Hand-over after the visit to the national post's engineering office.

The post is renewing the parcel lifts in its sorting centres and is tendering for 4,000 AC servo motors a year, each with a holding brake and angle feedback. The lifts, gearboxes, drives and cables stay, so the tender fixes the connections:
- 180 mm square flange, four M12 bolts on a 200 mm circle, 114.3 mm h7 pilot 4 mm high
- 35 mm h6 shaft standing out 79 mm, 10 mm key, M12 thread in the end
- upright MIL-DTL-5015 receptacles, shell 24 for power and shell 20 for signals

Ratings: 2 kW at 2000 rpm from a 220 V three-phase drive, 28.65 N m peak, 3000 rpm top speed. The brake must hold 48 N m with the power off. The drive does the stopping. The brake supply gives 24 V to release, then 12 V. Feedback is absolute within one turn, 20 bits.

The gearbox pinion sits on our shaft. It loads the shaft with 1200 N across, at mid-key, and 497 N along it, always towards the motor. Bearings must last 20,000 hours at rated speed under that load.

The lift frame leaves 190 mm behind the mounting face and 270 mm of height from the flange's lower edge, not counting the cable plugs. Fitters tighten the flange bolts from behind. Mass is 17 kg at most, because motors are changed from a ladder platform. Rotor inertia, brake included, must stay under 32 kg cm², or the drives need retuning.

The halls are dusty, 0 to 40 °C, and hosed down: IP65. Depot fitters must be able to change the angle sensor without opening the brake or touching the motor bearings.

The tender is decided largely on price. We need a works cost near 450 euros.

For our side: we are a motor builder. Our coil winders need room for a 3 mm needle, and final assembly is by hand.

**Design reasoning**

The rated point is 2000 W / 209 rad/s = 9.55 N m. Peak is three times that, and the brake must hold five times that. So the brake, not the motor, loads the rear of the shaft, and length is what I have to ration.

**Motor, brake and two bearings in 190 mm**

I start with the air gap. A 100 mm stator bore and a 35 mm stack enclose 275 cm³, so rated torque asks for 9.55 / (2 × 275e-6) = 17 kPa of shear and peak for 52 kPa. A slimmer rotor in a 75 mm bore would need 62 mm of stack at the same shear. That is 27 mm more, and the motor would end at 196 mm. I take the short, wide one.

The front bearing sits in a boss that reaches inside the winding heads. The brake magnet lies round the rear bearing instead of in front of it. In line, the two would add about 18 mm: 187 mm would still pass, but with longer castings and shaft to pay for and carry. Nested, everything ends at 169 mm, cap screws included.

The bearings stand 96 mm apart, with the pinion load 58.5 mm ahead of the front one. The front bearing takes 1200 × 154.5 / 96 = 1931 N and the rear one 731 N. With the thrust, the front equivalent load is 0.56 × 1931 + 1.95 × 497 = 2050 N. A 6208, at a catalogue 29 kN, gives about 23,600 hours at 2000 rpm. A 6207 would give some 16,400, so it's out. The 6208 is held both ways, and the 6206 behind slides against a wave spring, so that the aluminium housing can outgrow the shaft. The pinion's thrust goes through the front circlip and inner ring to the outer ring, then into a screwed retainer: 124 N on each of its four M4 screws. The shaft is C45. At the front circlip's groove, 37.5 mm across, it sees 1200 N × 49.5 mm, which is 11 MPa before any notch effect.

**Copper, magnets and our winding needle**

Twelve teeth and ten poles allow one coil on each tooth, with short end turns. The slot mouths are 3.6 mm and the lane between neighbouring coils is 4.1 mm, so the 3 mm needle passes. Each coil has 38 turns of 1.25 mm wire. I estimate 1.13 N m/A and 68 V per 1000 rpm. At 3000 rpm that is 204 V of the 220 V available. The 16 V left must cover torque, losses and mains dips, so top speed isn't shown. Rated current is 9.55 / 1.13 = 8.5 A, within the 9.6 A that the drive supplies. With 0.57 ohm between phases, the cold copper loss is 1.5 × 8.5² × 0.57 = 62 W.

Cogging repeats every 360 / 60 = 6 degrees, so I use two rings of ten magnets, 3 degrees apart. The rotor sheet's keyway is 1.5 degrees off the poles, and turning half the sheets over gives the stagger with one tool. A 0.3 mm aramid band holds the magnets and leaves 0.8 mm to the stator.

The slots are lined with polyester film. Aramid paper would stand more heat, but the cost aim decides for film, and I accept a winding limit of 130 °C.

At 100 sheets a motor, both sheets justify progressive dies. The stator is shrunk into the housing with 0.22 mm of interference. Aluminium outgrows steel by 0.0016 mm/K here, so 0.09 mm is left at 100 °C, and 0.05 mm in the widest bore. At 0 °C it grows to 0.25 mm, and the housing could see 70,000 × 0.25 / 166 = 105 MPa if the stack didn't yield at all, so the casting's heat treatment must be ordered to suit.

**Holding a parcel lift with the power off**

Twelve springs of 115 N press an armature on a disc with two linings at a mean radius of 63 mm: 2 × 0.35 × 1380 × 0.063 = 61 N m. The brake still holds 48 N m when friction falls to 0.28. With a single lining the springs would have to give 48 / (0.28 × 0.063) = 2720 N, more than the 2400 N I expect from the hot coil across the 0.25 mm gap. The coil has 11.7 ohm: 49 W at 24 V to lift, 12 W at 12 V to hold.

Armature and plate are laser-cut and ground, which needs no press tool. Shims under six spacers set the gap, so thickness tolerances don't add up in it. The disc must pass over the rear bearing when the shield goes on by hand. Its toothed bore therefore measures 64.8 mm over the tips, against the bearing's 62 mm, and the hub's teeth end in a cone that leads it in.

**Castings, water and leads**

Housing and shield are A356 in steel gravity dies, poured with feeders for the 20 mm flange and the thick bosses. In iron, an estimated 3.7 kg of castings would become about 10 kg and the motor 21 kg, over the limit. Cap and pedestal are thin, so they are pressure die-cast. Each body corner is cut back to let a key reach the M12 bolts.

A lip seal closes the shaft and a 2 mm O-ring, squeezed by a fifth, closes the shield. Flat gaskets seal the rest. The cap's screws go through the shield's wall, so they get sealing washers.

The phase leads rise through a slit grommet into a hollow pedestal 39.5 mm high. That leaves room for a bow in each lead, so the receptacle can be drawn out for soldering. The brake leads end in a keyed plug, pushed in through a second window once the shield is on. The earth lead has its own screw.

**An angle sensor that a depot can change**

A code disc straight on the motor shaft would be cheap, but its gap and centring would have to be set again at every change. I give the encoder two small bearings of its own, so that disc and read head stay together as a preset unit. It sits on the shaft's tail under one M4 screw. A spring bracket keeps it from turning and gives way to run-out: at an estimated 250 N/mm, 0.04 mm puts 10 N on its bearings. I buy the calibrated read head and the disc, and we turn the body and hub ourselves.

**Order of work**

The wound stator goes into the housing at 180 °C. The front bearing and its retainer follow through the stator's bore, then the complete rotor. The brake is built in the shield on the bench, with its disc centred on a mandrel. The shield slides home, the shaft being turned until the teeth mesh, and eight M8 bolts close it. Plug, pedestal, encoder and cap follow. To change the encoder, a fitter takes off the cap, pulls a plug and undoes three screws; the new unit must be zeroed.

**Against the brief**

- Flange, pilot, shaft and receptacle shells: met, as given. The post must still tell us its cables' contact layout and wiring.
- 2 kW, 28.65 N m peak, 3000 rpm: to be tested, for winding temperature, saturation at peak and torque at top speed. If the last falls short, the coils need fewer turns.
- 48 N m holding: met by calculation down to a friction of 0.28 when new, and 0.29 after 0.2 mm of wear, when the springs push 4% less; to be tested on run-in linings.
- Release at 24 V, hold at 12 V: to be tested. The hot coil should lift up to a gap of 0.45 mm, so 0.2 mm of wear is all there is. Shimming again means taking off the shield. How many emergency stops the 0.2 mm allows must be worked out from the lifts' loads.
- Feedback, 20 bits: the disc and read head are 20-bit parts; accuracy to be tested. Whether the post's drives read our RS-485 signal and can zero a new unit must be asked.
- Bearing life, 20,000 h: met by calculation for fatigue, 23,600 h at the front bearing. The grease's life at the bearing's temperature is still to be worked out.
- Length 190 mm: met, 169 mm. Height 270 mm: met, 245 mm.
- Bolts from behind: open. A centred 18 mm socket head has 0.9 mm beside it, of which the hole's play can take 0.75; the rest is too little for a cast wall, so the recesses must be widened. A plain washer doesn't fit: the post must accept bare heads, and their pressure on the aluminium must be calculated.
- Mass 17 kg: estimated 15 kg, to be weighed.
- Inertia 32 kg cm²: estimated 28.8, to be tested. The ten holes in the core save 5.0 and the fourteen in the brake disc 1.0; without them it would fail.
- IP65, 0 to 40 °C: to be tested. Nothing but screw torque limits the gaskets' squeeze, so the drawings must state it.
- Sensor change: met; neither brake nor motor bearings are touched.
- Needle room: met, 0.3 mm a side in the slot mouths.
- Hand assembly: met in part. The rotor needs a press and a guide, because its magnets pull it to the stator; we have yet to design both tools.
- Works cost 450 euros: not costed, which has to be done before we bid. Film liners, one rotor sheet for both magnet rings, laser-cut brake plates, catalogue bearings and our own encoder body serve it.

design.py (build123d, millimetres) builds the pieces and their assembly, and ends with product, the parts list, where each made piece names the folder of its shop programs. Its other words: bodies: what moves as one, the first standing still; joins: how the copies of a body hold; joints: a tree, each at 0 in the pose drawn; stops: copies that meet at the end of a range; springs: their two ends; cables: drawn only; order: each copy with the way it comes from, and how far; show: about six seconds of the product at work; stands: false if it is held, hung or bolted down; mounted: what a wall, door or bench holds; in_place: wound, tied or threaded where it sits; yearly: how many are made in a year; spec: the ratings, loads, sizes and flows of such a product; drives: what moves each axis; tools: tool points with their payload. Part 1 of 3:

FILE: design.py
"""AC servo motor, 180 mm flange, 2 kW at 2000 rpm, with holding brake and single-turn absolute encoder.

Pieces on the shaft's line have z along it, toward the rear, and y up.
A size that ends in _AT is a station: millimetres behind the mounting face.
"""

import functools
import math

from build123d import *


# ---- Outside
SIDE = 180
AXIS_HEIGHT = SIDE / 2
FLANGE_T = 20
FLANGE_R = 23
MOUNT_PCD, MOUNT_D = 200, 13.5  # 180 mm servo flange, Asian pattern, for four M12 bolts
PILOT_D, PILOT_H = 114.3, 4  # the same standard's pilot, h7
NOTCH = 60.5  # from the axis to the walls of the corner recesses
NOTCH_R, LOBE_R, REAR_EDGE = 11, 3, 0.6
FLANGE_EDGE, SEAM_EDGE, RIM_EDGE = 0.5, 0.4, 0.3  # chamfers round the mounting face, round the shield's joint face and on the rims of holes
MOUNT_SINK_D = MOUNT_D + 2 * RIM_EDGE
SEAM_AT, REAR_AT, END_AT = 110, 127, 169
BOLT_NEAR, BOLT_FAR = 50, 80
BOLTS = [(sx * x, sy * y) for x, y in ((BOLT_NEAR, BOLT_FAR), (BOLT_FAR, BOLT_NEAR)) for sx in (-1, 1) for sy in (-1, 1)]
FRONT_EYE, REAR_EYE = (-45, 10.5), (37.5, 118)  # M8 lifting holes in the top: x and station
EYE_THREAD, EYE_DRILL = 15, 17  # for the 13 mm shank of a DIN 580 eye
LABEL_T, LABEL_H = 0.2, 20
HOT_LABEL_AT, HOT_LABEL_W, KNOCK_LABEL_AT = 50, 23, 90
RATING_LABEL_AT, RATING_LABEL = 65, (60, 40)  # on the right side

# ---- Castings
STOCK, POURED = 0.5, 1.2  # for machining, on pressure and on gravity die castings
BODY_DRAFT = 0.5  # the long sides lean in toward the seam
DRAFT, CORE_DRAFT = 1.2, 2
BORE_DRAFT = 1

# ---- Screws: pitch, clearance hole, head diameter, hexagon
METRIC = {2.5: (0.45, 2.9, 4.5, 2), 3: (0.5, 3.4, 5.5, 2.5), 4: (0.7, 4.5, 7, 3), 5: (0.8, 5.5, 8.5, 4), 8: (1.25, 9, 13, 6), 12: (1.75, 13.5, 18, 10)}
DRILL_POINT = 140
MOUTH = 0.2  # countersink at tapped holes
CAP_SEAL, EARTH_WASHER = (5.9, 3.7, 1), (8, 4.3, 0.5)  # under screw heads: outside, bore, thickness

# ---- Bearings, seal and circlips
FRONT_BEARING, REAR_BEARING, ENCODER_BEARING = (40, 80, 18), (30, 62, 16), (15, 24, 5)  # ISO 15: 6208, 6206, 6802
FRONT_BEARING_AT, REAR_BEARING_AT = 6, 103
RETAINER_AT = FRONT_BEARING_AT + FRONT_BEARING[2]
BOSS_AT = RETAINER_AT - 0.1  # the outer ring stands proud of its boss, so the retainer clamps it
RETAINER_D, RETAINER_BORE, RETAINER_T, RETAINER_PCD = 98.5, 71, 4, 90
RETAINER_THREAD = (10, 12.5)  # depth of thread and drill, blind in the boss
SUNK_FACE_D, SUNK_FACE_AT = 104, 1 - PILOT_H  # so that a hub drawn against the shaft's shoulder runs clear
SEAL_D, SEAL_W, SEAL_AT = 62, 6, SUNK_FACE_AT  # type A, 40 x 62 x 6, its lip toward the gearbox
WAVE_D, WAVE_BORE, WAVE_T, WAVE_H = 61.6, 52.3, 0.7, 2.8
WAVE_SEAT_AT = REAR_BEARING_AT + REAR_BEARING[2] + WAVE_H
# DIN 471, by shaft: thickness, groove diameter, groove width, lug height, back width, plier hole, gap
CIRCLIP = {40: (1.75, 37.5, 1.85, 6, 4.4, 2.5, 5.6), 30: (1.5, 28.6, 1.6, 5, 3.5, 2, 4.4), 15: (1, 14.3, 1.1, 3.6, 2.2, 1.7, 2.4)}

# ---- Stator: 12 teeth
TEETH = 12
SHEET_T, SHEETS = 0.35, 100
CORE_AT, CORE_L = 32, SHEETS * SHEET_T
STATOR_D, STATOR_BORE = 166, 100
SHRINK_FIT = 0.22  # the housing outgrows the stack by 0.0016 a kelvin: at 100 C, 0.09 is left, and 0.05 in the widest H7 bore
TOOTH_W, TIP_R, YOKE_R, SLOT_MOUTH, SLOT_R = 16, 52.5, 71, 3.6, 0.5
PEGS, PEG_R, PEG_L, PEG_GRIP = 4, 76, 3.5, 0.06
PEG_SLOT_W, PEG_SLOT_L = 3, 4  # radial: the flanks centre the insulator, and each peg has 0.5 either way for its shrinkage and its growth when hot
CLOCK_W, CLOCK_DEPTH, CLOCK_AT = 4.2, 2, 47  # notch for the set screw that clocks the stack
LINER_T, LINER_OUT, LINER_LIP = 0.25, 2.5, 4.2  # with the wedge, the wire is 2.5 or more from bare steel, through air or along a surface
LINER_L = CORE_L + 2 * LINER_OUT
WEDGE_T, WEDGE_LAP, FIN_T, FIN_R = 0.8, 3.6, 1.2, 72.5
FIN_ROOT_R, FIN_DRAFT = 0.5, 0.6
SADDLE_H, INSULATOR_H, INSULATOR_WALL = 3.7, 12, 1.6
COIL_FROM, COIL_BUILD = 53.7, (4, 7.5)  # leaves a lane of 4.1 between two coils for the 3 mm winding needle
COIL_WIRE = 1.25  # 38 turns a coil: 68 V per 1000 rpm, 0.57 ohm between two phases
COIL_LEAD = (9.5, 68)  # across and along the tooth
BOARD_T = 1.6
RING_AT, RING_D, RING_BORE = CORE_AT + CORE_L + INSULATOR_H, 163, 106
PHASE_PAD_R, PHASE_PAD_HOLE, COIL_HOLE = 76.5, 2.15, 1.6

# ---- Rotor: 10 poles, north and south in turn, in two staggered rings
POLES, STAGGER = 10, 3
ROTOR_FLAT, ROTOR_NIB = 44, 0.8
MAGNET_W, MAGNET_T, MAGNET_EDGE, MAGNET_L = 26, 4.9, 1.6, CORE_L / 2
BAND_T = 0.3  # leaves 0.8 to the stator
ROTOR_HOLE, ROTOR_HOLE_R = 14, 34.5  # one under each pole, against inertia
BALANCE_D, BALANCE_T, BALANCE_HOLE, BALANCE_PCD, BALANCE_HOLES = 78, 3, 5, 67, 10

# ---- Shaft
SHAFT_D, SHAFT_OUT = 35, 79  # h6, keyway to DIN 6885, end hole to DIN 332
END_THREAD, END_DRILL = 25, 31
COLLAR_D, CORE_SEAT_D, NECK_D, STEP_D, TAIL_D = 49, 42, 38, 16, 10
COLLAR_END_AT, NECK_AT, STEP_AT = CORE_AT - BALANCE_T, 71.5, 124
TAIL_AT, TAIL_END_AT, TAIL_THREAD, TAIL_DRILL = 129, 138.5, 10, 12.5
# DIN 6885 A: width, height, length, depth in the shaft, station of the middle
OUTPUT_KEY, CORE_KEY, HUB_KEY = (10, 8, 63, 5, -43.5), (12, 8, 32, 5, CORE_AT + CORE_L / 2), (8, 7, 20, 4, 90.5)
HUB_KEYWAY = 3.3

# ---- Brake: 12 springs of 115 N on two linings at R63 hold 61 N m at a static friction of 0.35, and the rated 48 N m down to 0.28
BRAKE_AT, BRAKE_L, BRAKE_D, BRAKE_BORE = 101, 19.5, 152, 73
BRAKE_FLANGE_D, BRAKE_FLANGE_T, BRAKE_PCD, BRAKE_SCREWS = 160, 6, 150, 6
POST_ROOM, CLAMP_HOLE = 13, 5.5  # notches in the magnet's back, for the shield's posts; holes by which it is held for milling
GROOVE_IN, GROOVE_OUT, GROOVE_DEPTH = 92, 130, 13
COIL_WASHER_T, POTTING_AT, POTTING_LID, POTTING_SIDE = 0.25, 0.25, 0.75, 0.4
LEAD_SLOT_X, LEAD_SLOT_W, LEAD_SLOT_DEPTH = 4, 7, 10.5
SPRINGS, SPRING_PCD, SPRING_D, SPRING_WIRE, SPRING_COILS, SPRING_L, SPRING_FREE = 12, 141, 8, 1.4, 6.5, 16, 21.5
SPRING_POCKET = 8.5
BRAKE_GAP = 0.25  # set by the shims; the hot coil still lifts at 0.45
ARMATURE_D, ARMATURE_T, ARMATURE_BORE, FORK_PLAY = 156, 5.75, 76, 0.5
PLATE_D, PLATE_T = 165, 4.75  # fills the housing's bore, and keeps the linings' dust from the winding
DISC_D, DISC_T = 139.5, 2  # the six spacers keep its rim within 0.9 of the middle
DISC_HOLE, DISC_PCD, DISC_HOLES = 16, 95, 14  # between teeth and linings, against inertia
LINING_D, LINING_BORE, LINING_T, GLUE_FILM = 138, 114, 1.5, 0.05
LINED_T = DISC_T + 2 * (GLUE_FILM + LINING_T)
SHIM = (10, 5, 0.2)  # DIN 988, picked from 0.1 to 0.3 to suit the measured stack
SPACER_D, SPACER_BORE, SPACER_L = 9, 5.2, BRAKE_GAP + ARMATURE_T + LINED_T - SHIM[2]
SUNK_D, SUNK_H, PLATE_SCREW_L = 11.2, 3.1, 35  # ISO 10642 M5
ARMATURE_AT = BRAKE_AT - BRAKE_GAP - ARMATURE_T
DISC_AT = ARMATURE_AT - (LINED_T + DISC_T) / 2
PLATE_AT = ARMATURE_AT - LINED_T - PLATE_T
SPLINE_MODULE, SPLINE_TEETH, SPLINE_PLAY = 2, 34, 0.25  # the rear bearing passes through the disc's teeth, with 1.4 a side
HUB_AT, HUB_D, HUB_NOSE_D, HUB_NOSE_L, SPLINE_FROM = 78, 45, 40, 2, 10
HUB_L = REAR_BEARING_AT - HUB_AT
SPLINE_TO, SPLINE_LEAD_IN = HUB_L - HUB_NOSE_L, 2.25 * SPLINE_MODULE  # the teeth end in a cone, down to their root
BRAKE_BOARD_AT, BRAKE_BOARD, BRAKE_BOARD_R, BRAKE_BOARD_SPAN = PLATE_AT + PLATE_T, (38, 9), 75.5, 30
BOARD_ROOM_W, BOARD_ROOM_R = 22, 71  # notch in plate and armature
BRAKE_PLUG_X, BRAKE_PIN_R, EYELET_RS, EYELET_HOLE = -4.25, 73.3, (73.5, 77.3), 1.2

# ---- Inside of housing and shield
FRONT_WALL, BOSS_D, RIB_W, RIB_TOP_AT, RIBS = 7, 91, 4, 17, 8
RECESS_IN, RECESS_OUT, RECESS_AT = 78, 102, 1.5
SEAL_STOP_D, RELIEF_D, RELIEF_AT, SHOULDER_D, LEAD_IN_D = 56, 71, 4.5, 161, 167
SPIGOT_D, SPIGOT_AT, SPIGOT_SEAT_AT, SPIGOT_PLAY = 169, 103, 102.5, 0.12
ORING_CORD, ORING_ROOT, ORING_W, ORING_AT = 2, 165.8, 2.7, 106.5
BOLT_L, BOLT_THREAD = 25, (19, 23)
BOLT_SINK_D, BOLT_SINK = 14.2, 8
WINDOW_W, WINDOW_L, WINDOW_AT, WINDOW_R = 28, 11, 76.5, 5.5
PLUG_WINDOW, PLUG_WINDOW_AT = (24, 14), 93
EARTH = (8.5, 51)  # x and station of the earth screw
LUG_T, LUG_L, LUG_H = 0.8, 8, 7
SHIELD_WALL, SHIELD_BOSS_D, SHIELD_HOLE, SHIELD_RIB_H, POST_D = 4, 70.5, 44, 1.5, 10
POST_THREAD, POST_DRILL, POST_CIRCLE = 14.5, 16, 138
CAP_PILOT_D, CAP_PILOT_BORE, CAP_PILOT_H = 72, 65, 4
BRACKET_SPAN, BRACKET_PAD_D, PAD_THREAD, PAD_DRILL = 64, 8, 5.5, 6.5

# ---- Gaskets, 55 Shore A: tightening the screws squeezes them by a fifth
GASKET_T, GASKET_GAP = 1, 0.8

# ---- Encoder cap, sizes at its end face
CAP_R, CAP_LUG_H, CAP_NECK_W, CAP_TOP, CAP_EDGE, CAP_DRAFT = 40, 26, 53, 50, 0.8, 0.8
CAP_L = END_AT - REAR_AT - GASKET_GAP
CAP_WALL, CAP_ROOF, CAP_END, CAP_CORED, CAP_PLAY, CAP_RIB_W = 3.5, 4, 3.2, 24, 0.4, 7.2
CAP_SCREWS = [(x, y) for x in (-35.5, 35.5) for y in (-22, 22)]
CAP_RELIEF_R, CAP_RELIEF = 3.6, 4
CAP_BOSS_H = 1.5
PANEL_W, PANEL_H, PANEL_R, PANEL_DEPTH = 60, 20, 4, 0.6

# ---- Power pedestal, sizes at its foot
PEDESTAL_AT, PEDESTAL_W, PEDESTAL_L, PEDESTAL_H, PEDESTAL_DRAFT = 70, 46.5, 68, 39.5, 0.8
PEDESTAL_WAIST, PEDESTAL_BAY, PEDESTAL_FOOT = 47, 32, 4.3
PEDESTAL_WALL, PEDESTAL_ROOF = 2.5, 4.5
SPOT_D, SPOT_H = 6, 4  # bare seats through which the foot's screws earth the pedestal
FOOT_THREAD = (6, 7)  # depth of thread and drill in the housing; blind, so that no water follows a screw
PEDESTAL_SCREWS = [(x, y) for x in (-19.5, 19.5) for y in (-30.5, 30.5)]
SEAT_HEIGHT, SEAT_W, SEAT_FLANK = AXIS_HEIGHT, 51, 45  # a cast pad with sloping flanks on the leaning top, milled level with the flange

# ---- MIL-DTL-5015 box receptacles: flange, its thickness, hole pitch, thread, height over the flange, barrel behind it, screw hole
POWER_SHELL = (44.5, 3.2, 34.9, 38.1, 20.8, 34.9, 3.7)  # shell 24, 1 1/2-18 UNEF
SIGNAL_SHELL = (38.1, 3, 29.4, 31.75, 19, 28.6, 3.1)  # shell 20, 1 1/4-18 UNEF
SHELL_PITCH, SHELL_WALL, BARREL_L, BARREL_PLAY, INSERT_TOP, CUP_L = 1.41, 2.3, 9, 1, 4, 4.5
SIGNAL_AT = 148.5
ROOF_THREAD, ROOF_BOSS = (5, 5.8), 7.5  # depth of thread and drill for a receptacle's screws, blind in bosses so deep
PIN_PITCH = 8.5
POWER_PINS, AUXILIARY_PINS = ([(x * PIN_PITCH, y * PIN_PITCH) for y in rows for x in (-1, 0, 1)] for rows in ((0,), (-1, 1)))
SIGNAL_PINS = [(r * math.sin(2 * math.pi * k / n), r * math.cos(2 * math.pi * k / n)) for r, n in ((9.5, 12), (4.2, 5)) for k in range(n)]
POWER_PIN, AUXILIARY_PIN, SIGNAL_PIN = (3.6, 18), (2.4, 18), (1.6, 14)  # sizes 8, 12 and 16: diameter, and height over the flange

# ---- Leads and their grommet
PHASE_WIRE, BRAKE_WIRE, SIGNAL_WIRE, HEAD_LEAD_T = 2.2, 1.6, 1, 0.6  # over their FEP insulation
PHASE_LEAD_AT = RING_AT - 1.2
GROMMET_L, GROMMET_LIP, GROMMET_T, GROMMET_GRIP, GROMMET_SLIT = 5, 1.5, 1, 0.4, 1.2

# ---- Keyed plugs and their headers: deep, wide, high, and the header's back wall
HEADER, PLUG, WIRE_PITCH = (4.1, 8.25, 4.25, 0.8), (5.7, 6.25, 3), 1.25  # JST GH, four ways
HEAD_HEADER, HEAD_PLUG = (4.25, 8, 2.9, 0.8), (5, 7, 1.9)  # JST SH, six ways
BRAKE_HEADER, BRAKE_PLUG = (9.9, 9.65, 4.4, 3), (14, 6.85, 3.4)  # Molex Micro-Fit 3.0, two ways
BRAKE_PITCH, BRAKE_PIN_BACK, BRAKE_PIN_HOLE, BRAKE_PEG_AHEAD, BRAKE_PEG_HOLE = 3, 1, 1.02, 4.32, 3
BRAKE_PIN_W, BRAKE_PIN_L, BRAKE_CAVITY = 0.64, 4, 2  # the header's square pins, and the plug's rooms for its crimp sockets
PLUG_FLOOR, PLUG_PLAY = 0.5, 0.06

# ---- Encoder
BRACKET_AT, BRACKET_T, BRACKET_H, BRACKET_BEND = REAR_AT + CAP_PILOT_H, 0.3, 4, 1.2
BRACKET_R, BRACKET_BORE, BRACKET_PCD = 33.5, 46, 34
LEG_W, LEG_X, LEG_Y, TOE_X, TOE_Y, TOE_R = 24, 27.3, 29, 35.2, 13.8, 6  # the legs' outer faces and the ends of their feet, from the axis
ENCODER_AT, ENCODER_D, ENCODER_L, ENCODER_ROOM = BRACKET_AT + BRACKET_T, 44, 19.2, 31
ENCODER_BEARINGS_AT, GLUE_PLAY = (132, 139), 0.02  # both rings are set in retaining compound, with the pair preloaded back to back
CLIP_SHIM = (17, 15, 0.5)  # bears on the inner ring alone, and keeps the circlip's lugs off the outer one
ENCODER_LAND_D, ENCODER_PCD, ENCODER_THREAD, ENCODER_DRILL = 22, 37, 6, 7.5
CODE_AT, CODE_D, CODE_BORE, CODE_T, CODE_SEAT_D, CODE_TRACK_R = 147, 26, 12, 1, 21, 10.7
SLEEVE_WEB_AT, SLEEVE_SCREW_AT, SLEEVE_SINK_D, SLEEVE_STEP_D = 139, 143, 8, 17
ENCODER_BOARD_AT, BOARD_HOLE, BOARD_SCREW_HOLE = ENCODER_AT + ENCODER_L, 9, 2.7
BOARD_SCREW_ANGLES = (60, 180, 300)
HEAD, HEAD_R, HEAD_RIM, HEAD_GAP, HEAD_PLAY = (7, 6), 1, 1, 1.5, 0.2  # the read head's body, its rim on the board, and its distance from the disc
HEADER_X, HEAD_HEADER_XY = 15.5, (-9.5, -13)

LOW = (Align.CENTER, Align.CENTER, Align.MIN)
HIGH = (Align.CENTER, Align.CENTER, Align.MAX)


# ======== Sketches and cutters that several pieces use


def lean(length, angle):
    return length * math.tan(math.radians(angle))


def polar(radius, angle):
    return (radius * math.cos(math.radians(angle)), radius * math.sin(math.radians(angle)))


def circle_of(count, diameter, start):
    return [polar(diameter / 2, start + 360 * k / count) for k in range(count)]


def outline(*corners, plane=Plane.XY):
    """A polygon; a corner with a third number is rounded by that radius."""
    with BuildSketch(plane) as sketch:
        Polygon(*[c[:2] for c in corners], align=None)
        for radius in sorted({c[2] for c in corners if len(c) > 2}):
            spots = [c[:2] for c in corners if c[2:] == (radius,)]
            fillet([v for v in sketch.vertices() if any(math.dist((v.X, v.Y), s) < 1e-4 for s in spots)], radius)
    return sketch.sketch


def half_section(*corners):
    """Half a section to revolve, from corners (radius, z)."""
    return outline(*corners, plane=Plane.XZ)


def drill_point(d):
    return lean(d / 2, 90 - DRILL_POINT / 2)


def tap_drill(d):
    return round((d - METRIC[d][0]) * 20 + 0.4) / 20


def tapped_hole(d, thread, drill=None, mouth=MOUTH):
    """Cutter for a tapped hole down from z = 0; without a drill depth it goes through."""
    r, core = d / 2, tap_drill(d) / 2
    bottom = [(core, -thread), (core, -drill), (0, -drill - drill_point(2 * core))] if drill else [(0, -thread)]
    with BuildPart(mode=Mode.PRIVATE) as hole:
        revolve(half_section((0, 0), *([(r + mouth, 0)] if mouth else []), (r, -mouth), (r, -thread), *bottom), Axis.Z)
    return hole.part


def on_top(x, station, height):
    """A place whose z points up, in the frame of a piece on the shaft's line."""
    return Location((x, height, station), (-90, 0, 0))


def face_at(part, z):
    """The largest flat face at that height."""
    return part.faces().filter_by(Plane.XY).filter_by_position(Axis.Z, z - 0.01, z + 0.01).sort_by(SortBy.AREA)[-1]


def body_outline(plane):
    """The square with its four corner recesses."""
    quarter = [(SIDE / 2, NOTCH, LOBE_R), (NOTCH, NOTCH, NOTCH_R), (NOTCH, SIDE / 2, LOBE_R)]
    corners = []
    for _ in range(4):
        corners += quarter
        quarter = [(-y, x, r) for x, y, r in quarter]
    return outline(*corners, plane=plane)


def spline_outline(play, root, tip):
    """Involute teeth between two radii, thickened by play; a tooth lies on +x."""
    pitch = SPLINE_MODULE * SPLINE_TEETH / 2
    base = pitch * math.cos(math.radians(20))

    def half(radius):
        roll = math.acos(min(base / radius, 1))
        return 90 / SPLINE_TEETH + math.degrees(play / 2 / pitch + math.tan(math.radians(20)) - math.tan(roll) + roll) - 20

    with BuildSketch() as sketch:
        with BuildLine():
            for k in range(SPLINE_TEETH):
                middle = 360 * k / SPLINE_TEETH
                rise, fall = ([polar(r, middle + side * half(r)) for r in (root, pitch, tip)] for side in (-1, 1))
                ThreePointArc(*rise)
                Line(rise[-1], fall[-1])
                ThreePointArc(*fall)
                Line(fall[0], polar(root, middle + 360 / SPLINE_TEETH - half(root)))
        make_face()
    return sketch.sketch


MOUNT_HOLES = circle_of(4, MOUNT_PCD, 45)
RETAINER_HOLES = circle_of(4, RETAINER_PCD, 45)
BRAKE_HOLES = circle_of(BRAKE_SCREWS, BRAKE_PCD, 0)
BRAKE_BOARD_HOLES = [(side * BRAKE_BOARD_SPAN / 2, BRAKE_BOARD_R) for side in (-1, 1)]
SPRING_HOLES = circle_of(SPRINGS, SPRING_PCD, 15)
CLAMP_HOLES = circle_of(3, SPRING_PCD, 30)
BRACKET_HOLES = circle_of(2, BRACKET_SPAN, 0)
ENCODER_HOLES = circle_of(2, BRACKET_PCD, 90)
BOARD_HOLES = [polar(ENCODER_PCD / 2, a) for a in BOARD_SCREW_ANGLES]


def flange_holes(shell):
    return [(x * shell[2] / 2, y * shell[2] / 2) for x in (-1, 1) for y in (-1, 1)]


# ======== Housing, shield, cap and pedestal


SEAT_STOCK = POURED + lean(SEAM_AT - FLANGE_T, BODY_DRAFT)


@functools.cache
def housing_casting():
    """Parted behind the flange, with stock on the faces that are machined."""
    mouth, front, boss = SEAM_AT + POURED, -PILOT_H - POURED, BOSS_AT + POURED
    seat, relief, waist, seal = (d / 2 - POURED for d in (FRONT_BEARING[1], RELIEF_D, SEAL_STOP_D, SEAL_D))
    with BuildPart() as casting:
        with BuildSketch(Plane.XY.offset(FLANGE_T).rotated((180, 0, 0))):
            RectangleRounded(SIDE, SIDE, FLANGE_R)
        extrude(amount=FLANGE_T + POURED, taper=DRAFT)
        extrude(body_outline(Plane.XY.offset(FLANGE_T)), amount=mouth - FLANGE_T, taper=BODY_DRAFT)
        revolve(half_section((0, 0), (PILOT_D / 2 + POURED + 0.3, 0), (PILOT_D / 2 + POURED, front), (0, front)), Axis.Z)
        # the pad for the pedestal, with full stock at its low end
        with BuildSketch(Plane.XY.offset(FLANGE_T)):
            with Locations((0, SEAT_HEIGHT + SEAT_STOCK)):
                Trapezoid(SEAT_W + 2 * lean(5 - SEAT_STOCK, 90 - SEAT_FLANK), 5, SEAT_FLANK, align=(Align.CENTER, Align.MAX))
        extrude(amount=mouth - FLANGE_T, taper=BODY_DRAFT)
        # the room for the stator, round the bearing boss
        revolve(half_section(
            (0, mouth), (SHOULDER_D / 2 + lean(mouth - CORE_AT, BORE_DRAFT), mouth), (SHOULDER_D / 2, CORE_AT),
            (SHOULDER_D / 2 - lean(CORE_AT - FRONT_WALL, CORE_DRAFT), FRONT_WALL, 3),
            (BOSS_D / 2 + lean(boss - FRONT_WALL, CORE_DRAFT), FRONT_WALL, 2), (BOSS_D / 2, boss), (0, boss),
        ), Axis.Z, mode=Mode.SUBTRACT)
        # ribs, and posts for the retainer's screws
        with BuildSketch(Plane.XY.offset(FRONT_WALL - 1)):
            with PolarLocations((BOSS_D + SHOULDER_D) / 4, RIBS):
                Rectangle((SHOULDER_D - BOSS_D) / 2 + 4, RIB_W + 1)
        extrude(amount=RIB_TOP_AT - FRONT_WALL + 1, taper=CORE_DRAFT)
        with Locations(*[(x, y, FRONT_WALL - 1) for x, y in RETAINER_HOLES]):
            Cone(5.2, 4.5, boss - FRONT_WALL + 1, align=LOW)
        # seats of bearing and seal
        revolve(half_section(
            (0, boss), (seat, boss), (seat - 0.6, FRONT_BEARING_AT + POURED), (relief, FRONT_BEARING_AT + POURED), (relief - 0.2, RELIEF_AT + POURED),
            (waist, RELIEF_AT + POURED), (waist - 0.2, SEAL_AT + SEAL_W - POURED), (seal - 0.4, SEAL_AT + SEAL_W - POURED), (seal, front), (0, front),
        ), Axis.Z, mode=Mode.SUBTRACT)
        # four pockets core out the pilot
        with BuildSketch(Plane.XY.offset(front)) as pockets:
            Circle(RECESS_OUT / 2)
            Circle(RECESS_IN / 2, mode=Mode.SUBTRACT)
            Rectangle(RECESS_OUT + 2, RIB_W, mode=Mode.SUBTRACT)
            Rectangle(RIB_W, RECESS_OUT + 2, mode=Mode.SUBTRACT)
            fillet(pockets.vertices(), 3)
        extrude(amount=RECESS_AT - front, taper=5, mode=Mode.SUBTRACT)
    return casting.part


# What the lathe leaves, as (radius, station), in the order of the cuts
PILOT_CUT = [(PILOT_D / 2 - 0.5, -PILOT_H), (PILOT_D / 2, 0.5 - PILOT_H), (PILOT_D / 2, 0)]
SEAL_CUT = [
    (SUNK_FACE_D / 2 + RIM_EDGE, -PILOT_H), (SUNK_FACE_D / 2, RIM_EDGE - PILOT_H), (SUNK_FACE_D / 2, SUNK_FACE_AT),
    (SEAL_D / 2 + 0.3, SUNK_FACE_AT), (SEAL_D / 2, SUNK_FACE_AT + 0.8), (SEAL_D / 2, SEAL_AT + SEAL_W), (SEAL_STOP_D / 2, SEAL_AT + SEAL_W),
]
SPIGOT_CUT = [(SPIGOT_D / 2 + 0.6, SEAM_AT), (SPIGOT_D / 2, SEAM_AT - 1.6), (SPIGOT_D / 2, SPIGOT_SEAT_AT), (LEAD_IN_D / 2, SPIGOT_SEAT_AT - 1)]
STATOR_CUT = [(LEAD_IN_D / 2, CORE_AT + CORE_L + 1.2), (STATOR_D / 2, CORE_AT + CORE_L + 0.2), (STATOR_D / 2, CORE_AT), (SHOULDER_D / 2 - 0.5, CORE_AT)]
BEARING_CUT = [
    (FRONT_BEARING[1] / 2 + 0.5, BOSS_AT), (FRONT_BEARING[1] / 2, BOSS_AT - 0.8), (FRONT_BEARING[1] / 2, FRONT_BEARING_AT),
    (RELIEF_D / 2, FRONT_BEARING_AT), (RELIEF_D / 2, RELIEF_AT), (SEAL_STOP_D / 2, RELIEF_AT),
]


@functools.cache
def make_housing():
    with BuildPart() as housing:
        add(housing_casting())
        # mounting face, pilot and seal seat
        revolve(half_section((0, -10), (SIDE, -10), (SIDE, 0), *PILOT_CUT[::-1], *SEAL_CUT, (SEAL_STOP_D / 2, RETAINER_AT), (0, RETAINER_AT)), Axis.Z, mode=Mode.SUBTRACT)
        # rear face, seats of shield, stator and bearing
        revolve(half_section(
            (0, REAR_AT), (SIDE, REAR_AT), (SIDE, SEAM_AT), *SPIGOT_CUT, *STATOR_CUT, (BOSS_D / 2 + 6, CORE_AT), (BOSS_D / 2 + 6, BOSS_AT), *BEARING_CUT, (0, RELIEF_AT),
        ), Axis.Z, mode=Mode.SUBTRACT)
        chamfer(face_at(housing, 0).outer_wire().edges(), FLANGE_EDGE)
        with Locations(*[Location((x, y, z), (turn, 0, 0)) for x, y in MOUNT_HOLES for z, turn in ((0, 180), (FLANGE_T, 0))]):
            CounterSinkHole(MOUNT_D / 2, MOUNT_SINK_D / 2, FLANGE_T, 90)
        with Locations(*[(x, y, BOSS_AT) for x, y in RETAINER_HOLES]):
            add(tapped_hole(4, *RETAINER_THREAD), mode=Mode.SUBTRACT)
        with Locations(*[(x, y, SEAM_AT) for x, y in BOLTS]):
            add(tapped_hole(8, *BOLT_THREAD), mode=Mode.SUBTRACT)
        # level seat of the pedestal, with windows for the leads and for the brake's plug
        split(bisect_by=Plane.XZ.offset(-SEAT_HEIGHT))
        with BuildSketch(on_top(0, WINDOW_AT, SEAT_HEIGHT)):
            SlotOverall(WINDOW_W, WINDOW_L)
            with Locations((0, WINDOW_AT - PLUG_WINDOW_AT)):
                RectangleRounded(*PLUG_WINDOW, WINDOW_R)
        extrude(amount=-9, mode=Mode.SUBTRACT)
        with Locations(*[on_top(x, PEDESTAL_AT + y, SEAT_HEIGHT) for x, y in PEDESTAL_SCREWS]):
            add(tapped_hole(3, *FOOT_THREAD), mode=Mode.SUBTRACT)
        with Locations(on_top(*EARTH, SEAT_HEIGHT), on_top(0, CLOCK_AT, SEAT_HEIGHT)):
            add(tapped_hole(4, 9), mode=Mode.SUBTRACT)
        with Locations(on_top(*FRONT_EYE, AXIS_HEIGHT)):
            add(tapped_hole(8, EYE_THREAD, EYE_DRILL), mode=Mode.SUBTRACT)
    return housing.part


@functools.cache
def shield_casting():
    """Parted at its rear face; z = 0 is the seam."""
    rear, floor = REAR_AT - SEAM_AT + POURED, REAR_AT - SEAM_AT - SHIELD_WALL
    lip, posts = SPIGOT_AT - SEAM_AT - POURED, BRAKE_AT + BRAKE_FLANGE_T - SEAM_AT - POURED
    boss, seat = REAR_BEARING_AT - SEAM_AT, WAVE_SEAT_AT - SEAM_AT - POURED
    room, bore, hole = (d / 2 - POURED for d in (BRAKE_FLANGE_D, REAR_BEARING[1], SHIELD_HOLE))
    with BuildPart() as casting:
        extrude(body_outline(Plane.XY.offset(rear).rotated((180, 0, 0))), amount=rear + POURED, taper=DRAFT)
        revolve(half_section((0, 0), (SPIGOT_D / 2 + POURED + 0.3, 0), (SPIGOT_D / 2 + POURED, lip), (0, lip)), Axis.Z)
        # the room for the brake, round the bearing boss
        revolve(half_section(
            (0, lip), (room, lip), (room - lean(floor - lip, CORE_DRAFT), floor, 2),
            (SHIELD_BOSS_D / 2 + lean(floor - boss, CORE_DRAFT), floor, 1.5), (SHIELD_BOSS_D / 2, boss), (0, boss),
        ), Axis.Z, mode=Mode.SUBTRACT)
        # posts for the brake, on ribs from the boss; pads behind the cap's screws
        with BuildSketch(Plane.XY.offset(floor + 1).rotated((180, 0, 0))):
            with PolarLocations(BRAKE_PCD / 2 + 2, BRAKE_SCREWS):
                SlotCenterToCenter(4, POST_D + 1)
        extrude(amount=floor + 1 - posts, taper=1.5)
        with BuildSketch(Plane.XY.offset(floor + 1).rotated((180, 0, 0))):
            with PolarLocations((SHIELD_BOSS_D + BRAKE_PCD) / 4 - 1, BRAKE_SCREWS):
                Rectangle((BRAKE_PCD - SHIELD_BOSS_D) / 2, RIB_W + 0.5)
        extrude(amount=SHIELD_RIB_H + 1, taper=5)
        with Locations(*[(x, y, floor + 1) for x, y in CAP_SCREWS]):
            Cone(4.5, 5, CAP_BOSS_H + 1, align=HIGH)
        # the cap's pilot, with two pads for the encoder's bracket
        ring, inside, face, top = CAP_PILOT_D / 2 + POURED, CAP_PILOT_BORE / 2, rear - POURED, rear + CAP_PILOT_H
        revolve(half_section((0, rear), (ring + 0.3, rear), (ring, top), (0, top)), Axis.Z)
        revolve(half_section((0, face), (inside - 0.3, face), (inside, top), (0, top)), Axis.Z, mode=Mode.SUBTRACT)
        with Locations(*[(x, y, face) for x, y in BRACKET_HOLES]):
            Cone(BRACKET_PAD_D / 2 + 0.7, BRACKET_PAD_D / 2 + 0.4, top - face, align=LOW)
        revolve(half_section((0, boss), (bore, boss), (bore - 0.6, seat), (hole, seat), (hole - 0.3, face), (0, face)), Axis.Z, mode=Mode.SUBTRACT)
    return casting.part


SPIGOT_R = (SPIGOT_D - SPIGOT_PLAY) / 2
SHIELD_SPIGOT_CUT = [(SPIGOT_R - 0.5, SPIGOT_AT), (SPIGOT_R, SPIGOT_AT + 0.8), (SPIGOT_R, SEAM_AT)]
SHIELD_BRAKE_CUT = [
    (BRAKE_FLANGE_D / 2 + 0.4, SPIGOT_AT), (BRAKE_FLANGE_D / 2, SPIGOT_AT + 0.6), (BRAKE_FLANGE_D / 2, BRAKE_AT + BRAKE_FLANGE_T), (POST_CIRCLE / 2, BRAKE_AT + BRAKE_FLANGE_T),
]
SHIELD_REAR_CUT = [(CAP_PILOT_D / 2 - 0.6, BRACKET_AT), (CAP_PILOT_D / 2, BRACKET_AT - 0.6), (CAP_PILOT_D / 2, REAR_AT)]
SHIELD_BEARING_CUT = [
    (REAR_BEARING[1] / 2 + 0.5, REAR_BEARING_AT), (REAR_BEARING[1] / 2, REAR_BEARING_AT + 0.8), (REAR_BEARING[1] / 2, WAVE_SEAT_AT),
    (SHIELD_HOLE / 2, WAVE_SEAT_AT), (SHIELD_HOLE / 2, REAR_AT + 0.5),
]


@functools.cache
def make_rear_shield():
    rear = REAR_AT - SEAM_AT
    outer = [(0, END_AT), (0, BRACKET_AT), *SHIELD_REAR_CUT, (SIDE, REAR_AT), (SIDE, END_AT)]
    inner = [
        (0, BRAKE_AT), (SIDE, BRAKE_AT), (SIDE, SEAM_AT), *SHIELD_SPIGOT_CUT[::-1], *SHIELD_BRAKE_CUT,
        (POST_CIRCLE / 2, REAR_BEARING_AT), *SHIELD_BEARING_CUT, (0, REAR_AT + 0.5),
    ]
    with BuildPart() as shield:
        add(shield_casting())
        for side in (inner, outer):
            revolve(half_section(*[(r, s - SEAM_AT) for r, s in side]), Axis.Z, mode=Mode.SUBTRACT)
        chamfer(face_at(shield, rear).outer_wire().edges(), REAR_EDGE)
        chamfer(face_at(shield, 0).outer_wire().edges(), SEAM_EDGE)
        with BuildSketch(Plane.XZ):
            with Locations((ORING_ROOT / 2, ORING_AT - SEAM_AT)):
                Rectangle(3, ORING_W, align=(Align.MIN, Align.CENTER))
        revolve(axis=Axis.Z, mode=Mode.SUBTRACT)
        with Locations(*[(x, y, rear) for x, y in BOLTS]):
            CounterBoreHole(METRIC[8][1] / 2, BOLT_SINK_D / 2, BOLT_SINK, rear)
            Cone(BOLT_SINK_D / 2, BOLT_SINK_D / 2 + RIM_EDGE, RIM_EDGE, align=HIGH, mode=Mode.SUBTRACT)
        with Locations(*[Location((x, y, BRAKE_AT + BRAKE_FLANGE_T - SEAM_AT), (180, 0, 0)) for x, y in BRAKE_HOLES]):
            add(tapped_hole(5, POST_THREAD, POST_DRILL), mode=Mode.SUBTRACT)
        with Locations(*[(x, y, rear) for x, y in CAP_SCREWS]):
            add(tapped_hole(3, SHIELD_WALL + CAP_BOSS_H), mode=Mode.SUBTRACT)
        with Locations(*[(x, y, rear + CAP_PILOT_H) for x, y in BRACKET_HOLES]):
            add(tapped_hole(3, PAD_THREAD, PAD_DRILL), mode=Mode.SUBTRACT)
        with Locations(on_top(REAR_EYE[0], REAR_EYE[1] - SEAM_AT, AXIS_HEIGHT)):
            add(tapped_hole(8, EYE_THREAD, EYE_DRILL), mode=Mode.SUBTRACT)
    return shield.part


def cap_outline(grow, top, plane=Plane.XY):
    """Round below, with four lugs and a neck up to top."""
    with BuildSketch(plane) as sketch:
        Circle(CAP_R + grow)
        Rectangle(2 * (CAP_R + grow), 2 * (CAP_LUG_H + grow), mode=Mode.SUBTRACT)
        RectangleRounded(2 * (CAP_R + grow), 2 * (CAP_LUG_H + grow), 2 + grow)
        Rectangle(CAP_NECK_W + 2 * grow, top, align=(Align.CENTER, Align.MIN))
        fillet([v for v in sketch.vertices() if abs(v.Y - top) < 0.01], 2.5 + grow)
        fillet([v for v in sketch.vertices() if abs(math.hypot(v.X, v.Y) - CAP_R - grow) < 0.01], 4 - grow)
    return sketch.sketch


def cap_room(plane=Plane.XY):
    radius = CAP_PILOT_D / 2 + CAP_PLAY
    with BuildSketch(plane) as sketch:
        Circle(radius)
        Rectangle(CAP_NECK_W - 2 * CAP_WALL + 1, CAP_TOP - CAP_ROOF + 0.5, align=(Align.CENTER, Align.MIN))
        fillet([v for v in sketch.vertices() if v.Y > 1], 3)
    return sketch.sketch


CAP_GROW = lean(CAP_L, CAP_DRAFT)


@functools.cache
def cap_casting():
    """Parted at its mouth; z = 0 is the mouth as machined."""
    with BuildPart() as casting:
        extrude(cap_outline(CAP_GROW, CAP_TOP + CAP_GROW + 0.25, Plane.XY.offset(-STOCK)), amount=CAP_L + STOCK)
        draft(casting.faces().sort_by(Axis.Z)[1:-1], Plane.XY, CAP_DRAFT)
        fillet(casting.faces().sort_by(Axis.Z)[-1].edges(), CAP_EDGE)
        extrude(cap_room(Plane.XY.offset(-STOCK)), amount=CAP_L + STOCK - CAP_END, taper=1.5, mode=Mode.SUBTRACT)
        fillet(casting.faces().filter_by(Plane.XY).sort_by(Axis.Z)[1].edges(), 1.5)
        # two ribs under the neck take the receptacle's screws
        with BuildSketch(Plane.XY.offset(CAP_L - CAP_END + 1)):
            with Locations(*[(side * SIGNAL_SHELL[2] / 2, CAP_TOP - 0.5) for side in (-1, 1)]):
                RectangleRounded(CAP_RIB_W, ROOF_BOSS, 2, align=(Align.CENTER, Align.MAX))
        extrude(amount=CAP_END - CAP_L - 1 - STOCK, taper=1)
        # reliefs for the screw heads, and the sunk name panel
        with BuildSketch(Plane.XY.offset(CAP_L).rotated((180, 0, 0))):
            with Locations(*[(x + math.copysign(4, x), y + math.copysign(4, y)) for x, y in CAP_SCREWS]):
                RectangleRounded(8 + 2 * CAP_RELIEF_R, 8 + 2 * CAP_RELIEF_R, CAP_RELIEF_R)
        extrude(amount=CAP_RELIEF, taper=4, mode=Mode.SUBTRACT)
        with BuildSketch(Plane.XY.offset(CAP_L).rotated((180, 0, 0))):
            RectangleRounded(PANEL_W, PANEL_H, PANEL_R)
        extrude(amount=PANEL_DEPTH, taper=15, mode=Mode.SUBTRACT)
        with Locations(*[(x, y, CAP_CORED) for x, y in CAP_SCREWS]):  # core pins from both sides
            Cone(2.1, 1.45, CAP_CORED + STOCK, align=HIGH, mode=Mode.SUBTRACT)
            Cone(1.45, 1.7, CAP_L - CAP_RELIEF - CAP_CORED, align=LOW, mode=Mode.SUBTRACT)
    return casting.part


CAP_SOCKET_Z = SIGNAL_AT - REAR_AT - GASKET_GAP


@functools.cache
def make_encoder_cap():
    with BuildPart() as cap:
        add(cap_casting())
        split(bisect_by=Plane.XY)
        split(bisect_by=Plane.XZ.offset(-CAP_TOP))
        with Locations(*CAP_SCREWS):
            Cylinder(METRIC[3][1] / 2, CAP_L, align=LOW, mode=Mode.SUBTRACT)
        with Locations(on_top(0, CAP_SOCKET_Z, CAP_TOP)):
            Cylinder((SIGNAL_SHELL[5] + BARREL_PLAY) / 2, BARREL_L, align=HIGH, mode=Mode.SUBTRACT)
            with Locations(*flange_holes(SIGNAL_SHELL)):
                add(tapped_hole(3, *ROOF_THREAD), mode=Mode.SUBTRACT)
    return cap.part


def pedestal_outline(inset, plane=Plane.XY):
    """A box with a bay at each end, between the screws."""
    with BuildSketch(plane) as sketch:
        Rectangle(PEDESTAL_W - 2 * inset, PEDESTAL_WAIST - 2 * inset)
        Rectangle(PEDESTAL_BAY - 2 * inset, PEDESTAL_L - 2 * inset)
        fillet(sketch.vertices(), 2)
    return sketch.sketch


@functools.cache
def pedestal_casting():
    """Parted at its foot; z = 0 is the foot as machined."""
    roof, hole = PEDESTAL_H - PEDESTAL_ROOF, (POWER_SHELL[5] + BARREL_PLAY) / 2
    with BuildPart() as casting:
        extrude(pedestal_outline(0, Plane.XY.offset(-STOCK)), amount=PEDESTAL_H + 2 * STOCK, taper=PEDESTAL_DRAFT)
        fillet(casting.faces().sort_by(Axis.Z)[-1].edges(), 1.2)
        with BuildSketch(Plane.XY.offset(-STOCK)):
            RectangleRounded(PEDESTAL_W, PEDESTAL_L, 3)
        extrude(amount=PEDESTAL_FOOT + STOCK, taper=PEDESTAL_DRAFT)
        extrude(pedestal_outline(PEDESTAL_WALL, Plane.XY.offset(-STOCK)), amount=roof + STOCK, taper=1.5, mode=Mode.SUBTRACT)
        with Locations(*[(x, y, roof + 1) for x, y in flange_holes(POWER_SHELL)]):  # bosses for the receptacle's screws
            Cone(3, 3.3, ROOF_BOSS - PEDESTAL_ROOF + 1, align=HIGH)
        with Locations((0, 0, roof)):
            Cone(hole - 0.8, hole - 0.4, PEDESTAL_ROOF + STOCK, align=LOW, mode=Mode.SUBTRACT)
    return casting.part


@functools.cache
def make_pedestal():
    with BuildPart() as pedestal:
        add(pedestal_casting())
        split(bisect_by=Plane.XY)
        split(bisect_by=Plane.XY.offset(PEDESTAL_H), keep=Keep.BOTTOM)
        with Locations(*PEDESTAL_SCREWS):
            Cylinder(METRIC[3][1] / 2, PEDESTAL_FOOT, align=LOW, mode=Mode.SUBTRACT)
            with Locations((0, 0, SPOT_H)):
                Cylinder(SPOT_D / 2, 1, align=LOW, mode=Mode.SUBTRACT)
        with Locations((0, 0, PEDESTAL_H)):
            Cylinder((POWER_SHELL[5] + BARREL_PLAY) / 2, PEDESTAL_ROOF + 1, align=HIGH, mode=Mode.SUBTRACT)
            with Locations(*flange_holes(POWER_SHELL)):
                add(tapped_hole(3, *ROOF_THREAD), mode=Mode.SUBTRACT)
    return pedestal.part


def make_cap_gasket():
    with BuildPart() as gasket:
        extrude(cap_outline(CAP_GROW, CAP_TOP), amount=GASKET_T)
        extrude(cap_room(), amount=GASKET_T, mode=Mode.SUBTRACT)
        with Locations(*CAP_SCREWS):
            Hole(METRIC[3][1] / 2)
    return gasket.part


def make_pedestal_gasket():
    with BuildPart() as gasket:
        with BuildSketch():
            RectangleRounded(PEDESTAL_W, PEDESTAL_L, 3)
            with Locations(*PEDESTAL_SCREWS):
                Circle(METRIC[3][1] / 2, mode=Mode.SUBTRACT)
        extrude(amount=GASKET_T)
        extrude(pedestal_outline(PEDESTAL_WALL), amount=GASKET_T, mode=Mode.SUBTRACT)
    return gasket.part


def make_lead_grommet():
    """Plugs the housing's window, keeps the leads off its edges and takes their pull; they are laid in through its slits. z = 0 is the pedestal's seat."""
    with BuildPart() as grommet:
        for grow, amount in ((GROMMET_LIP, GROMMET_T), (GROMMET_GRIP / 2, -GROMMET_L)):
            with BuildSketch():
                SlotOverall(WINDOW_W + 2 * grow, WINDOW_L + 2 * grow)
            extrude(amount=amount)
        chamfer(grommet.edges().group_by(Axis.Z)[0], 0.8)
        with Locations(*[(x, WINDOW_AT - PHASE_LEAD_AT) for x, _ in PHASE_PADS]):
            Hole(PHASE_WIRE / 2)
            Box(GROMMET_SLIT, WINDOW_L, 2 * GROMMET_L, align=(Align.CENTER, Align.MAX, Align.CENTER), mode=Mode.SUBTRACT)
    return grommet.part


def make_hot_label():
    with BuildPart() as label:
        extrude(outline((-HOT_LABEL_W / 2 - 1, -LABEL_H / 2, 1), (HOT_LABEL_W / 2 + 1, -LABEL_H / 2, 1), (0, LABEL_H / 2 + 1, 1)), amount=LABEL_T)
    return label.part


def make_knock_label():
    with BuildPart() as label:
        Cylinder(LABEL_H / 2, LABEL_T, align=LOW)
    return label.part


def make_rating_label():
    with BuildPart() as label:
        with BuildSketch():
            RectangleRounded(*RATING_LABEL, 2)
        extrude(amount=LABEL_T)
    return label.part


# ======== Stator

HALF_PITCH = 180 / TEETH


def beside_slot(across, along, side):
    """A point of the tooth on that side of a slot, in the frame in which the slot lies on +y."""
    turn = math.radians(HALF_PITCH)
    return (side * (along * math.sin(turn) - across * math.cos(turn)), along * math.cos(turn) + across * math.sin(turn))


def slot_wall(inset, lip):
    """Corners of a slot, inset from the steel, from under one tooth's tip round to the other's."""
    flank = [(TOOTH_W / 2 + lip, TIP_R + inset), (TOOTH_W / 2 + inset, TIP_R + inset), (TOOTH_W / 2 + inset, YOKE_R - inset)]
    right, left = ([beside_slot(*p, side) for p in flank] for side in (1, -1))
    return [*right, (0, (YOKE_R - inset) / math.cos(math.radians(HALF_PITCH))), *left[::-1]]


def slot_corners():
    """The slot's punch, which reaches into the bore."""
    turn = math.radians(HALF_PITCH)
    wall = slot_wall(0, (TIP_R * math.sin(turn) - SLOT_MOUTH / 2) / math.cos(turn) - TOOTH_W / 2)
    return [(SLOT_MOUTH / 2, STATOR_BORE / 2 - 1), wall[0], *[(*p, SLOT_R) for p in wall[1:-1]], wall[-1], (-SLOT_MOUTH / 2, STATOR_BORE / 2 - 1)]


def make_stator_sheet():
    slot = outline(*slot_corners())
    with BuildPart() as sheet:
        with BuildSketch():
            Circle((STATOR_D + SHRINK_FIT) / 2)
            Circle(STATOR_BORE / 2, mode=Mode.SUBTRACT)
            with PolarLocations(0, TEETH, HALF_PITCH):
                add(slot, mode=Mode.SUBTRACT)
            with PolarLocations(PEG_R, TEETH):
                SlotOverall(PEG_SLOT_L, PEG_SLOT_W, mode=Mode.SUBTRACT)
            with Locations((0, STATOR_D / 2)):
                RectangleRounded(CLOCK_W, 2 * CLOCK_DEPTH, SLOT_R, mode=Mode.SUBTRACT)
        extrude(amount=SHEET_T)
    return sheet.part


def make_slot_liner():
    steel, wire = slot_wall(0, LINER_LIP), slot_wall(LINER_T, LINER_LIP)
    folds = [wall if k in (0, 6) else (*wall, radius) for row, radius in ((steel, SLOT_R), (wire[::-1], SLOT_R - LINER_T)) for k, wall in enumerate(row)]
    with BuildPart() as liner:
        extrude(outline(*folds), amount=LINER_L)
    return liner.part


def wedge_face(height):
    """The wedge's face at that height over the liner's lips, from one tooth's tip to the other's."""
    along = TIP_R + LINER_T + height
    left, right = (beside_slot(TOOTH_W / 2 + LINER_LIP - WEDGE_LAP, along, side) for side in (-1, 1))
    return [left, (0, along / math.cos(math.radians(HALF_PITCH))), right]


def make_slot_wedge():
    """Closes the slot's mouth over the liner's lips; its fin, rounded at the root, stands between the slot's two coils."""
    left, (_, ridge), right = wedge_face(WEDGE_T)
    root = ridge - lean(FIN_T / 2, HALF_PITCH)
    tip, end = FIN_T / 2 - lean(FIN_R - root, FIN_DRAFT), lean(FIN_R - ridge, FIN_DRAFT)
    fin = [(FIN_T / 2, root, FIN_ROOT_R), (tip, FIN_R), (-tip, FIN_R), (-FIN_T / 2, root, FIN_ROOT_R)]
    with BuildPart() as wedge:
        extrude(outline(*wedge_face(0), right, *fin, left), amount=LINER_L)
        # draft on the fin's ends
        side = outline((0, 0), (ridge, 0), (FIN_R, end), (FIN_R, LINER_L - end), (ridge, LINER_L), (0, LINER_L), plane=Plane.YZ)
        extrude(side, amount=TOOTH_W, both=True, mode=Mode.INTERSECT)
    return wedge.part

def make_tooth_insulator():
    """Covers one end of the stack: on each tooth a saddle for the wire, between a cheek and the outer wall. Pegs, tight across the sheets' radial slots, hold it for winding."""
    inner, outer = TIP_R - INSULATOR_WALL / 2, YOKE_R + INSULATOR_WALL / 2
    with BuildPart() as tooth:
        with BuildSketch(Plane.XZ.offset(-outer)) as saddle:
            Trapezoid(TOOTH_W, SADDLE_H, 88, align=(Align.CENTER, Align.MIN))
            fillet(saddle.vertices().group_by(Axis.Y)[-1], 1.5)
        extrude(amount=outer - inner)
        # the cheek, and a rib on it that leaves the wedge its room under the first turn
        for wide, near, far in ((TOOTH_W + 6, TIP_R - INSULATOR_WALL, TIP_R), (TOOTH_W / 2, inner, COIL_FROM)):
            with BuildSketch():
                with Locations((0, (near + far) / 2)):
                    RectangleRounded(wide, far - near, 0.5)
            extrude(amount=INSULATOR_H, taper=0.7)
    with BuildPart() as insulator:
        for reach, taper, mode in ((YOKE_R + INSULATOR_WALL, 0.7, Mode.ADD), (YOKE_R, -0.7, Mode.SUBTRACT)):
            with BuildSketch():
                RegularPolygon(reach, TEETH, major_radius=False, rotation=HALF_PITCH)
            extrude(amount=INSULATOR_H, taper=taper, mode=mode)
        with PolarLocations(0, TEETH):
            add(tooth.part)
        with BuildSketch():
            with PolarLocations((outer + PEG_R + 2.5) / 2, PEGS):
                RectangleRounded(PEG_R + 2.5 - outer, TOOTH_W / 2, 0.5)
        extrude(amount=INSULATOR_WALL, taper=2)
        with PolarLocations(PEG_R, PEGS):
            Cone(PEG_SLOT_W / 2 - 0.1, (PEG_SLOT_W + PEG_GRIP) / 2, PEG_L, align=HIGH)
    return insulator.part


def make_coil():
    """The winding of one tooth, with its two ends standing toward the rear; z = 0 is the middle of the stack."""
    wide, long, corner = TOOTH_W + 2 * LINER_T, CORE_L + 2 * SADDLE_H, SADDLE_H - LINER_OUT
    first, last = COIL_FROM, YOKE_R - SLOT_R
    with BuildPart() as coil:
        for along, build in zip((first, last), COIL_BUILD):
            with BuildSketch(Plane.XZ.offset(-along)):
                RectangleRounded(wide + 2 * build, long + 2 * build, corner + build)
        loft()
        with BuildSketch(Plane.XZ.offset(-last)):
            RectangleRounded(wide, long, corner)
        extrude(amount=last - first, mode=Mode.SUBTRACT)
        with Locations(*[(side * COIL_LEAD[0], COIL_LEAD[1], long / 2) for side in (-1, 1)]):
            Cylinder(COIL_WIRE / 2, INSULATOR_H - SADDLE_H + BOARD_T + 0.8, align=LOW)
    return coil.part


def coil_ends(tooth):
    """Where the two ends of a coil pass the connection ring; tooth 0 is at the top."""
    return [polar(math.hypot(*COIL_LEAD), 90 + tooth * 360 / TEETH + side * math.degrees(math.atan2(*COIL_LEAD))) for side in (-1, 1)]


PHASE_PADS = [(k * PIN_PITCH, PHASE_PAD_R) for k in (-1, 0, 1)]


def make_connection_ring():
    """The circuit board that joins the twelve coils in star."""
    with BuildPart() as ring:
        with BuildSketch():
            Circle(RING_D / 2)
            Circle(RING_BORE / 2, mode=Mode.SUBTRACT)
            with Locations(*[p for tooth in range(TEETH) for p in coil_ends(tooth)]):
                Circle(COIL_HOLE / 2, mode=Mode.SUBTRACT)
            with Locations(*PHASE_PADS):
                Circle(PHASE_PAD_HOLE / 2, mode=Mode.SUBTRACT)
        extrude(amount=BOARD_T)
    return ring.part


# ======== Rotor

SHAFT_FIT = 0.01  # k5 under the bearings
FRONT_CLIP_AT = FRONT_BEARING_AT - CIRCLIP[40][2]
REAR_CLIP_AT = REAR_BEARING_AT + REAR_BEARING[2]
FRONT_R, REAR_R, TAIL_R = (FRONT_BEARING[0] + SHAFT_FIT) / 2, (REAR_BEARING[0] + SHAFT_FIT) / 2, (TAIL_D - 0.02) / 2
# The shaft as (radius, station), from each end to the collar
SHAFT_FRONT = [
    (SHAFT_D / 2 - 1, -SHAFT_OUT), (SHAFT_D / 2, 1 - SHAFT_OUT), (SHAFT_D / 2, -PILOT_H), (FRONT_R - 0.5, -PILOT_H), (FRONT_R, 1.2 - PILOT_H),
    (FRONT_R, RETAINER_AT), (COLLAR_D / 2 - 0.3, RETAINER_AT), (COLLAR_D / 2, RETAINER_AT + 0.3),
]
SHAFT_REAR = [
    (TAIL_R - 0.5, TAIL_END_AT), (TAIL_R, TAIL_END_AT - 0.5), (TAIL_R, TAIL_AT), (STEP_D / 2 - 0.3, TAIL_AT), (STEP_D / 2, TAIL_AT - 0.3), (STEP_D / 2, STEP_AT),
    (REAR_R - 0.6, STEP_AT), (REAR_R, STEP_AT - 1), (REAR_R, HUB_AT), (NECK_D / 2 - 0.3, HUB_AT), (NECK_D / 2, HUB_AT - 0.3), (NECK_D / 2, NECK_AT),
    (CORE_SEAT_D / 2 - 0.5, NECK_AT), (CORE_SEAT_D / 2, NECK_AT - 1), (CORE_SEAT_D / 2, COLLAR_END_AT), (COLLAR_D / 2 - 0.3, COLLAR_END_AT), (COLLAR_D / 2, COLLAR_END_AT - 0.3),
]
KEYWAYS = [(OUTPUT_KEY, SHAFT_D), (CORE_KEY, CORE_SEAT_D), (HUB_KEY, REAR_BEARING[0])]


def make_shaft():
    with BuildPart() as shaft:
        revolve(half_section((0, -SHAFT_OUT), *SHAFT_FRONT, *SHAFT_REAR[::-1], (0, TAIL_END_AT)), Axis.Z)
        for size, station in ((40, FRONT_CLIP_AT), (30, REAR_CLIP_AT)):
            with BuildSketch(Plane.XZ):
                with Locations((CIRCLIP[size][1] / 2, station)):
                    Rectangle(2, CIRCLIP[size][2], align=Align.MIN)
            revolve(axis=Axis.Z, mode=Mode.SUBTRACT)
        for (wide, high, long, deep, station), d in KEYWAYS:
            with BuildSketch(on_top(0, station, d / 2 - deep)):
                SlotOverall(long, wide, rotation=90)
            extrude(amount=high, mode=Mode.SUBTRACT)
        with Locations(Location((0, 0, -SHAFT_OUT), (180, 0, 0))):
            add(tapped_hole(12, END_THREAD, END_DRILL), mode=Mode.SUBTRACT)
        with Locations((0, 0, TAIL_END_AT)):
            add(tapped_hole(4, TAIL_THREAD, TAIL_DRILL), mode=Mode.SUBTRACT)
    return shaft.part


POLE_ANGLES = [STAGGER / 2 + 360 * k / POLES for k in range(POLES)]  # from the keyway, so a sheet turned over gives the stagger
ROTOR_BORE = CORE_SEAT_D - 0.06  # tight, so that reversals don't hammer the key


def rotor_corners():
    """Ten flats for the magnets, with a nib between each two."""
    edge = MAGNET_W / 2 + 0.15
    seat = [(edge, ROTOR_FLAT + ROTOR_NIB), (edge, ROTOR_FLAT), (-edge, ROTOR_FLAT), (-edge, ROTOR_FLAT + ROTOR_NIB)]
    return [polar(math.hypot(x, y), angle + math.degrees(math.atan2(y, x))) for angle in POLE_ANGLES for x, y in seat]


def make_rotor_sheet():
    rim = outline(*rotor_corners())
    with BuildPart() as sheet:
        with BuildSketch():
            add(rim)
            Circle(ROTOR_BORE / 2, mode=Mode.SUBTRACT)
            Rectangle(CORE_KEY[0] + 0.04, CORE_SEAT_D / 2 + HUB_KEYWAY, align=(Align.CENTER, Align.MIN), mode=Mode.SUBTRACT)
            with PolarLocations(ROTOR_HOLE_R, POLES, 90 + POLE_ANGLES[0]):
                Circle(ROTOR_HOLE / 2, mode=Mode.SUBTRACT)
        extrude(amount=SHEET_T)
    return sheet.part


CROWN_R = ((MAGNET_W / 2) ** 2 + (MAGNET_T - MAGNET_EDGE) ** 2) / (2 * (MAGNET_T - MAGNET_EDGE))


def make_magnet():
    with BuildPart() as magnet:
        with BuildSketch():
            with BuildLine():
                Polyline((-MAGNET_W / 2, MAGNET_EDGE), (-MAGNET_W / 2, 0), (MAGNET_W / 2, 0), (MAGNET_W / 2, MAGNET_EDGE))
                ThreePointArc((MAGNET_W / 2, MAGNET_EDGE), (0, MAGNET_T), (-MAGNET_W / 2, MAGNET_EDGE))
            make_face()
        extrude(amount=MAGNET_L)
    return magnet.part


def make_magnet_band():
    """Wound taut, so it lies on the crowns and spans the gaps between them."""
    centres = ROTOR_FLAT + MAGNET_T - CROWN_R
    with BuildPart() as band:
        with BuildSketch():
            for radius, mode in ((CROWN_R + BAND_T, Mode.ADD), (CROWN_R, Mode.SUBTRACT)):
                add(outline(*[(*p, radius) for p in circle_of(POLES, 2 * (centres + radius / math.cos(math.pi / POLES)), 90)]), mode=mode)
        extrude(amount=MAGNET_L)
    return band.part


BALANCE_BORE = CORE_SEAT_D - 0.09


def make_balance_ring():
    bore, rim = BALANCE_BORE / 2, BALANCE_D / 2
    with BuildPart() as ring:
        revolve(half_section((bore, 0), (rim, 0), (rim, BALANCE_T - 0.3), (rim - 0.3, BALANCE_T), (bore + 0.4, BALANCE_T), (bore, BALANCE_T - 0.4)), Axis.Z)
        with PolarLocations(BALANCE_PCD / 2, BALANCE_HOLES):
            Hole(BALANCE_HOLE / 2)  # for balancing putty
    return ring.part


def make_bearing_retainer():
    with BuildPart() as retainer:
        with BuildSketch():
            Circle(RETAINER_D / 2)
            Circle(RETAINER_BORE / 2, mode=Mode.SUBTRACT)
        extrude(amount=RETAINER_T)
        with Locations(*RETAINER_HOLES):
            Hole(METRIC[4][1] / 2)
    return retainer.part


# ======== Brake

BRAKE_PILOT_R = (BRAKE_FLANGE_D - 0.06) / 2


def forks(width):
    """A slot at each of the brake's screws, open outward."""
    with BuildSketch() as sketch:
        with PolarLocations(BRAKE_PCD / 2 + 5, BRAKE_SCREWS):
            SlotCenterToCenter(10, width)
    return sketch.sketch
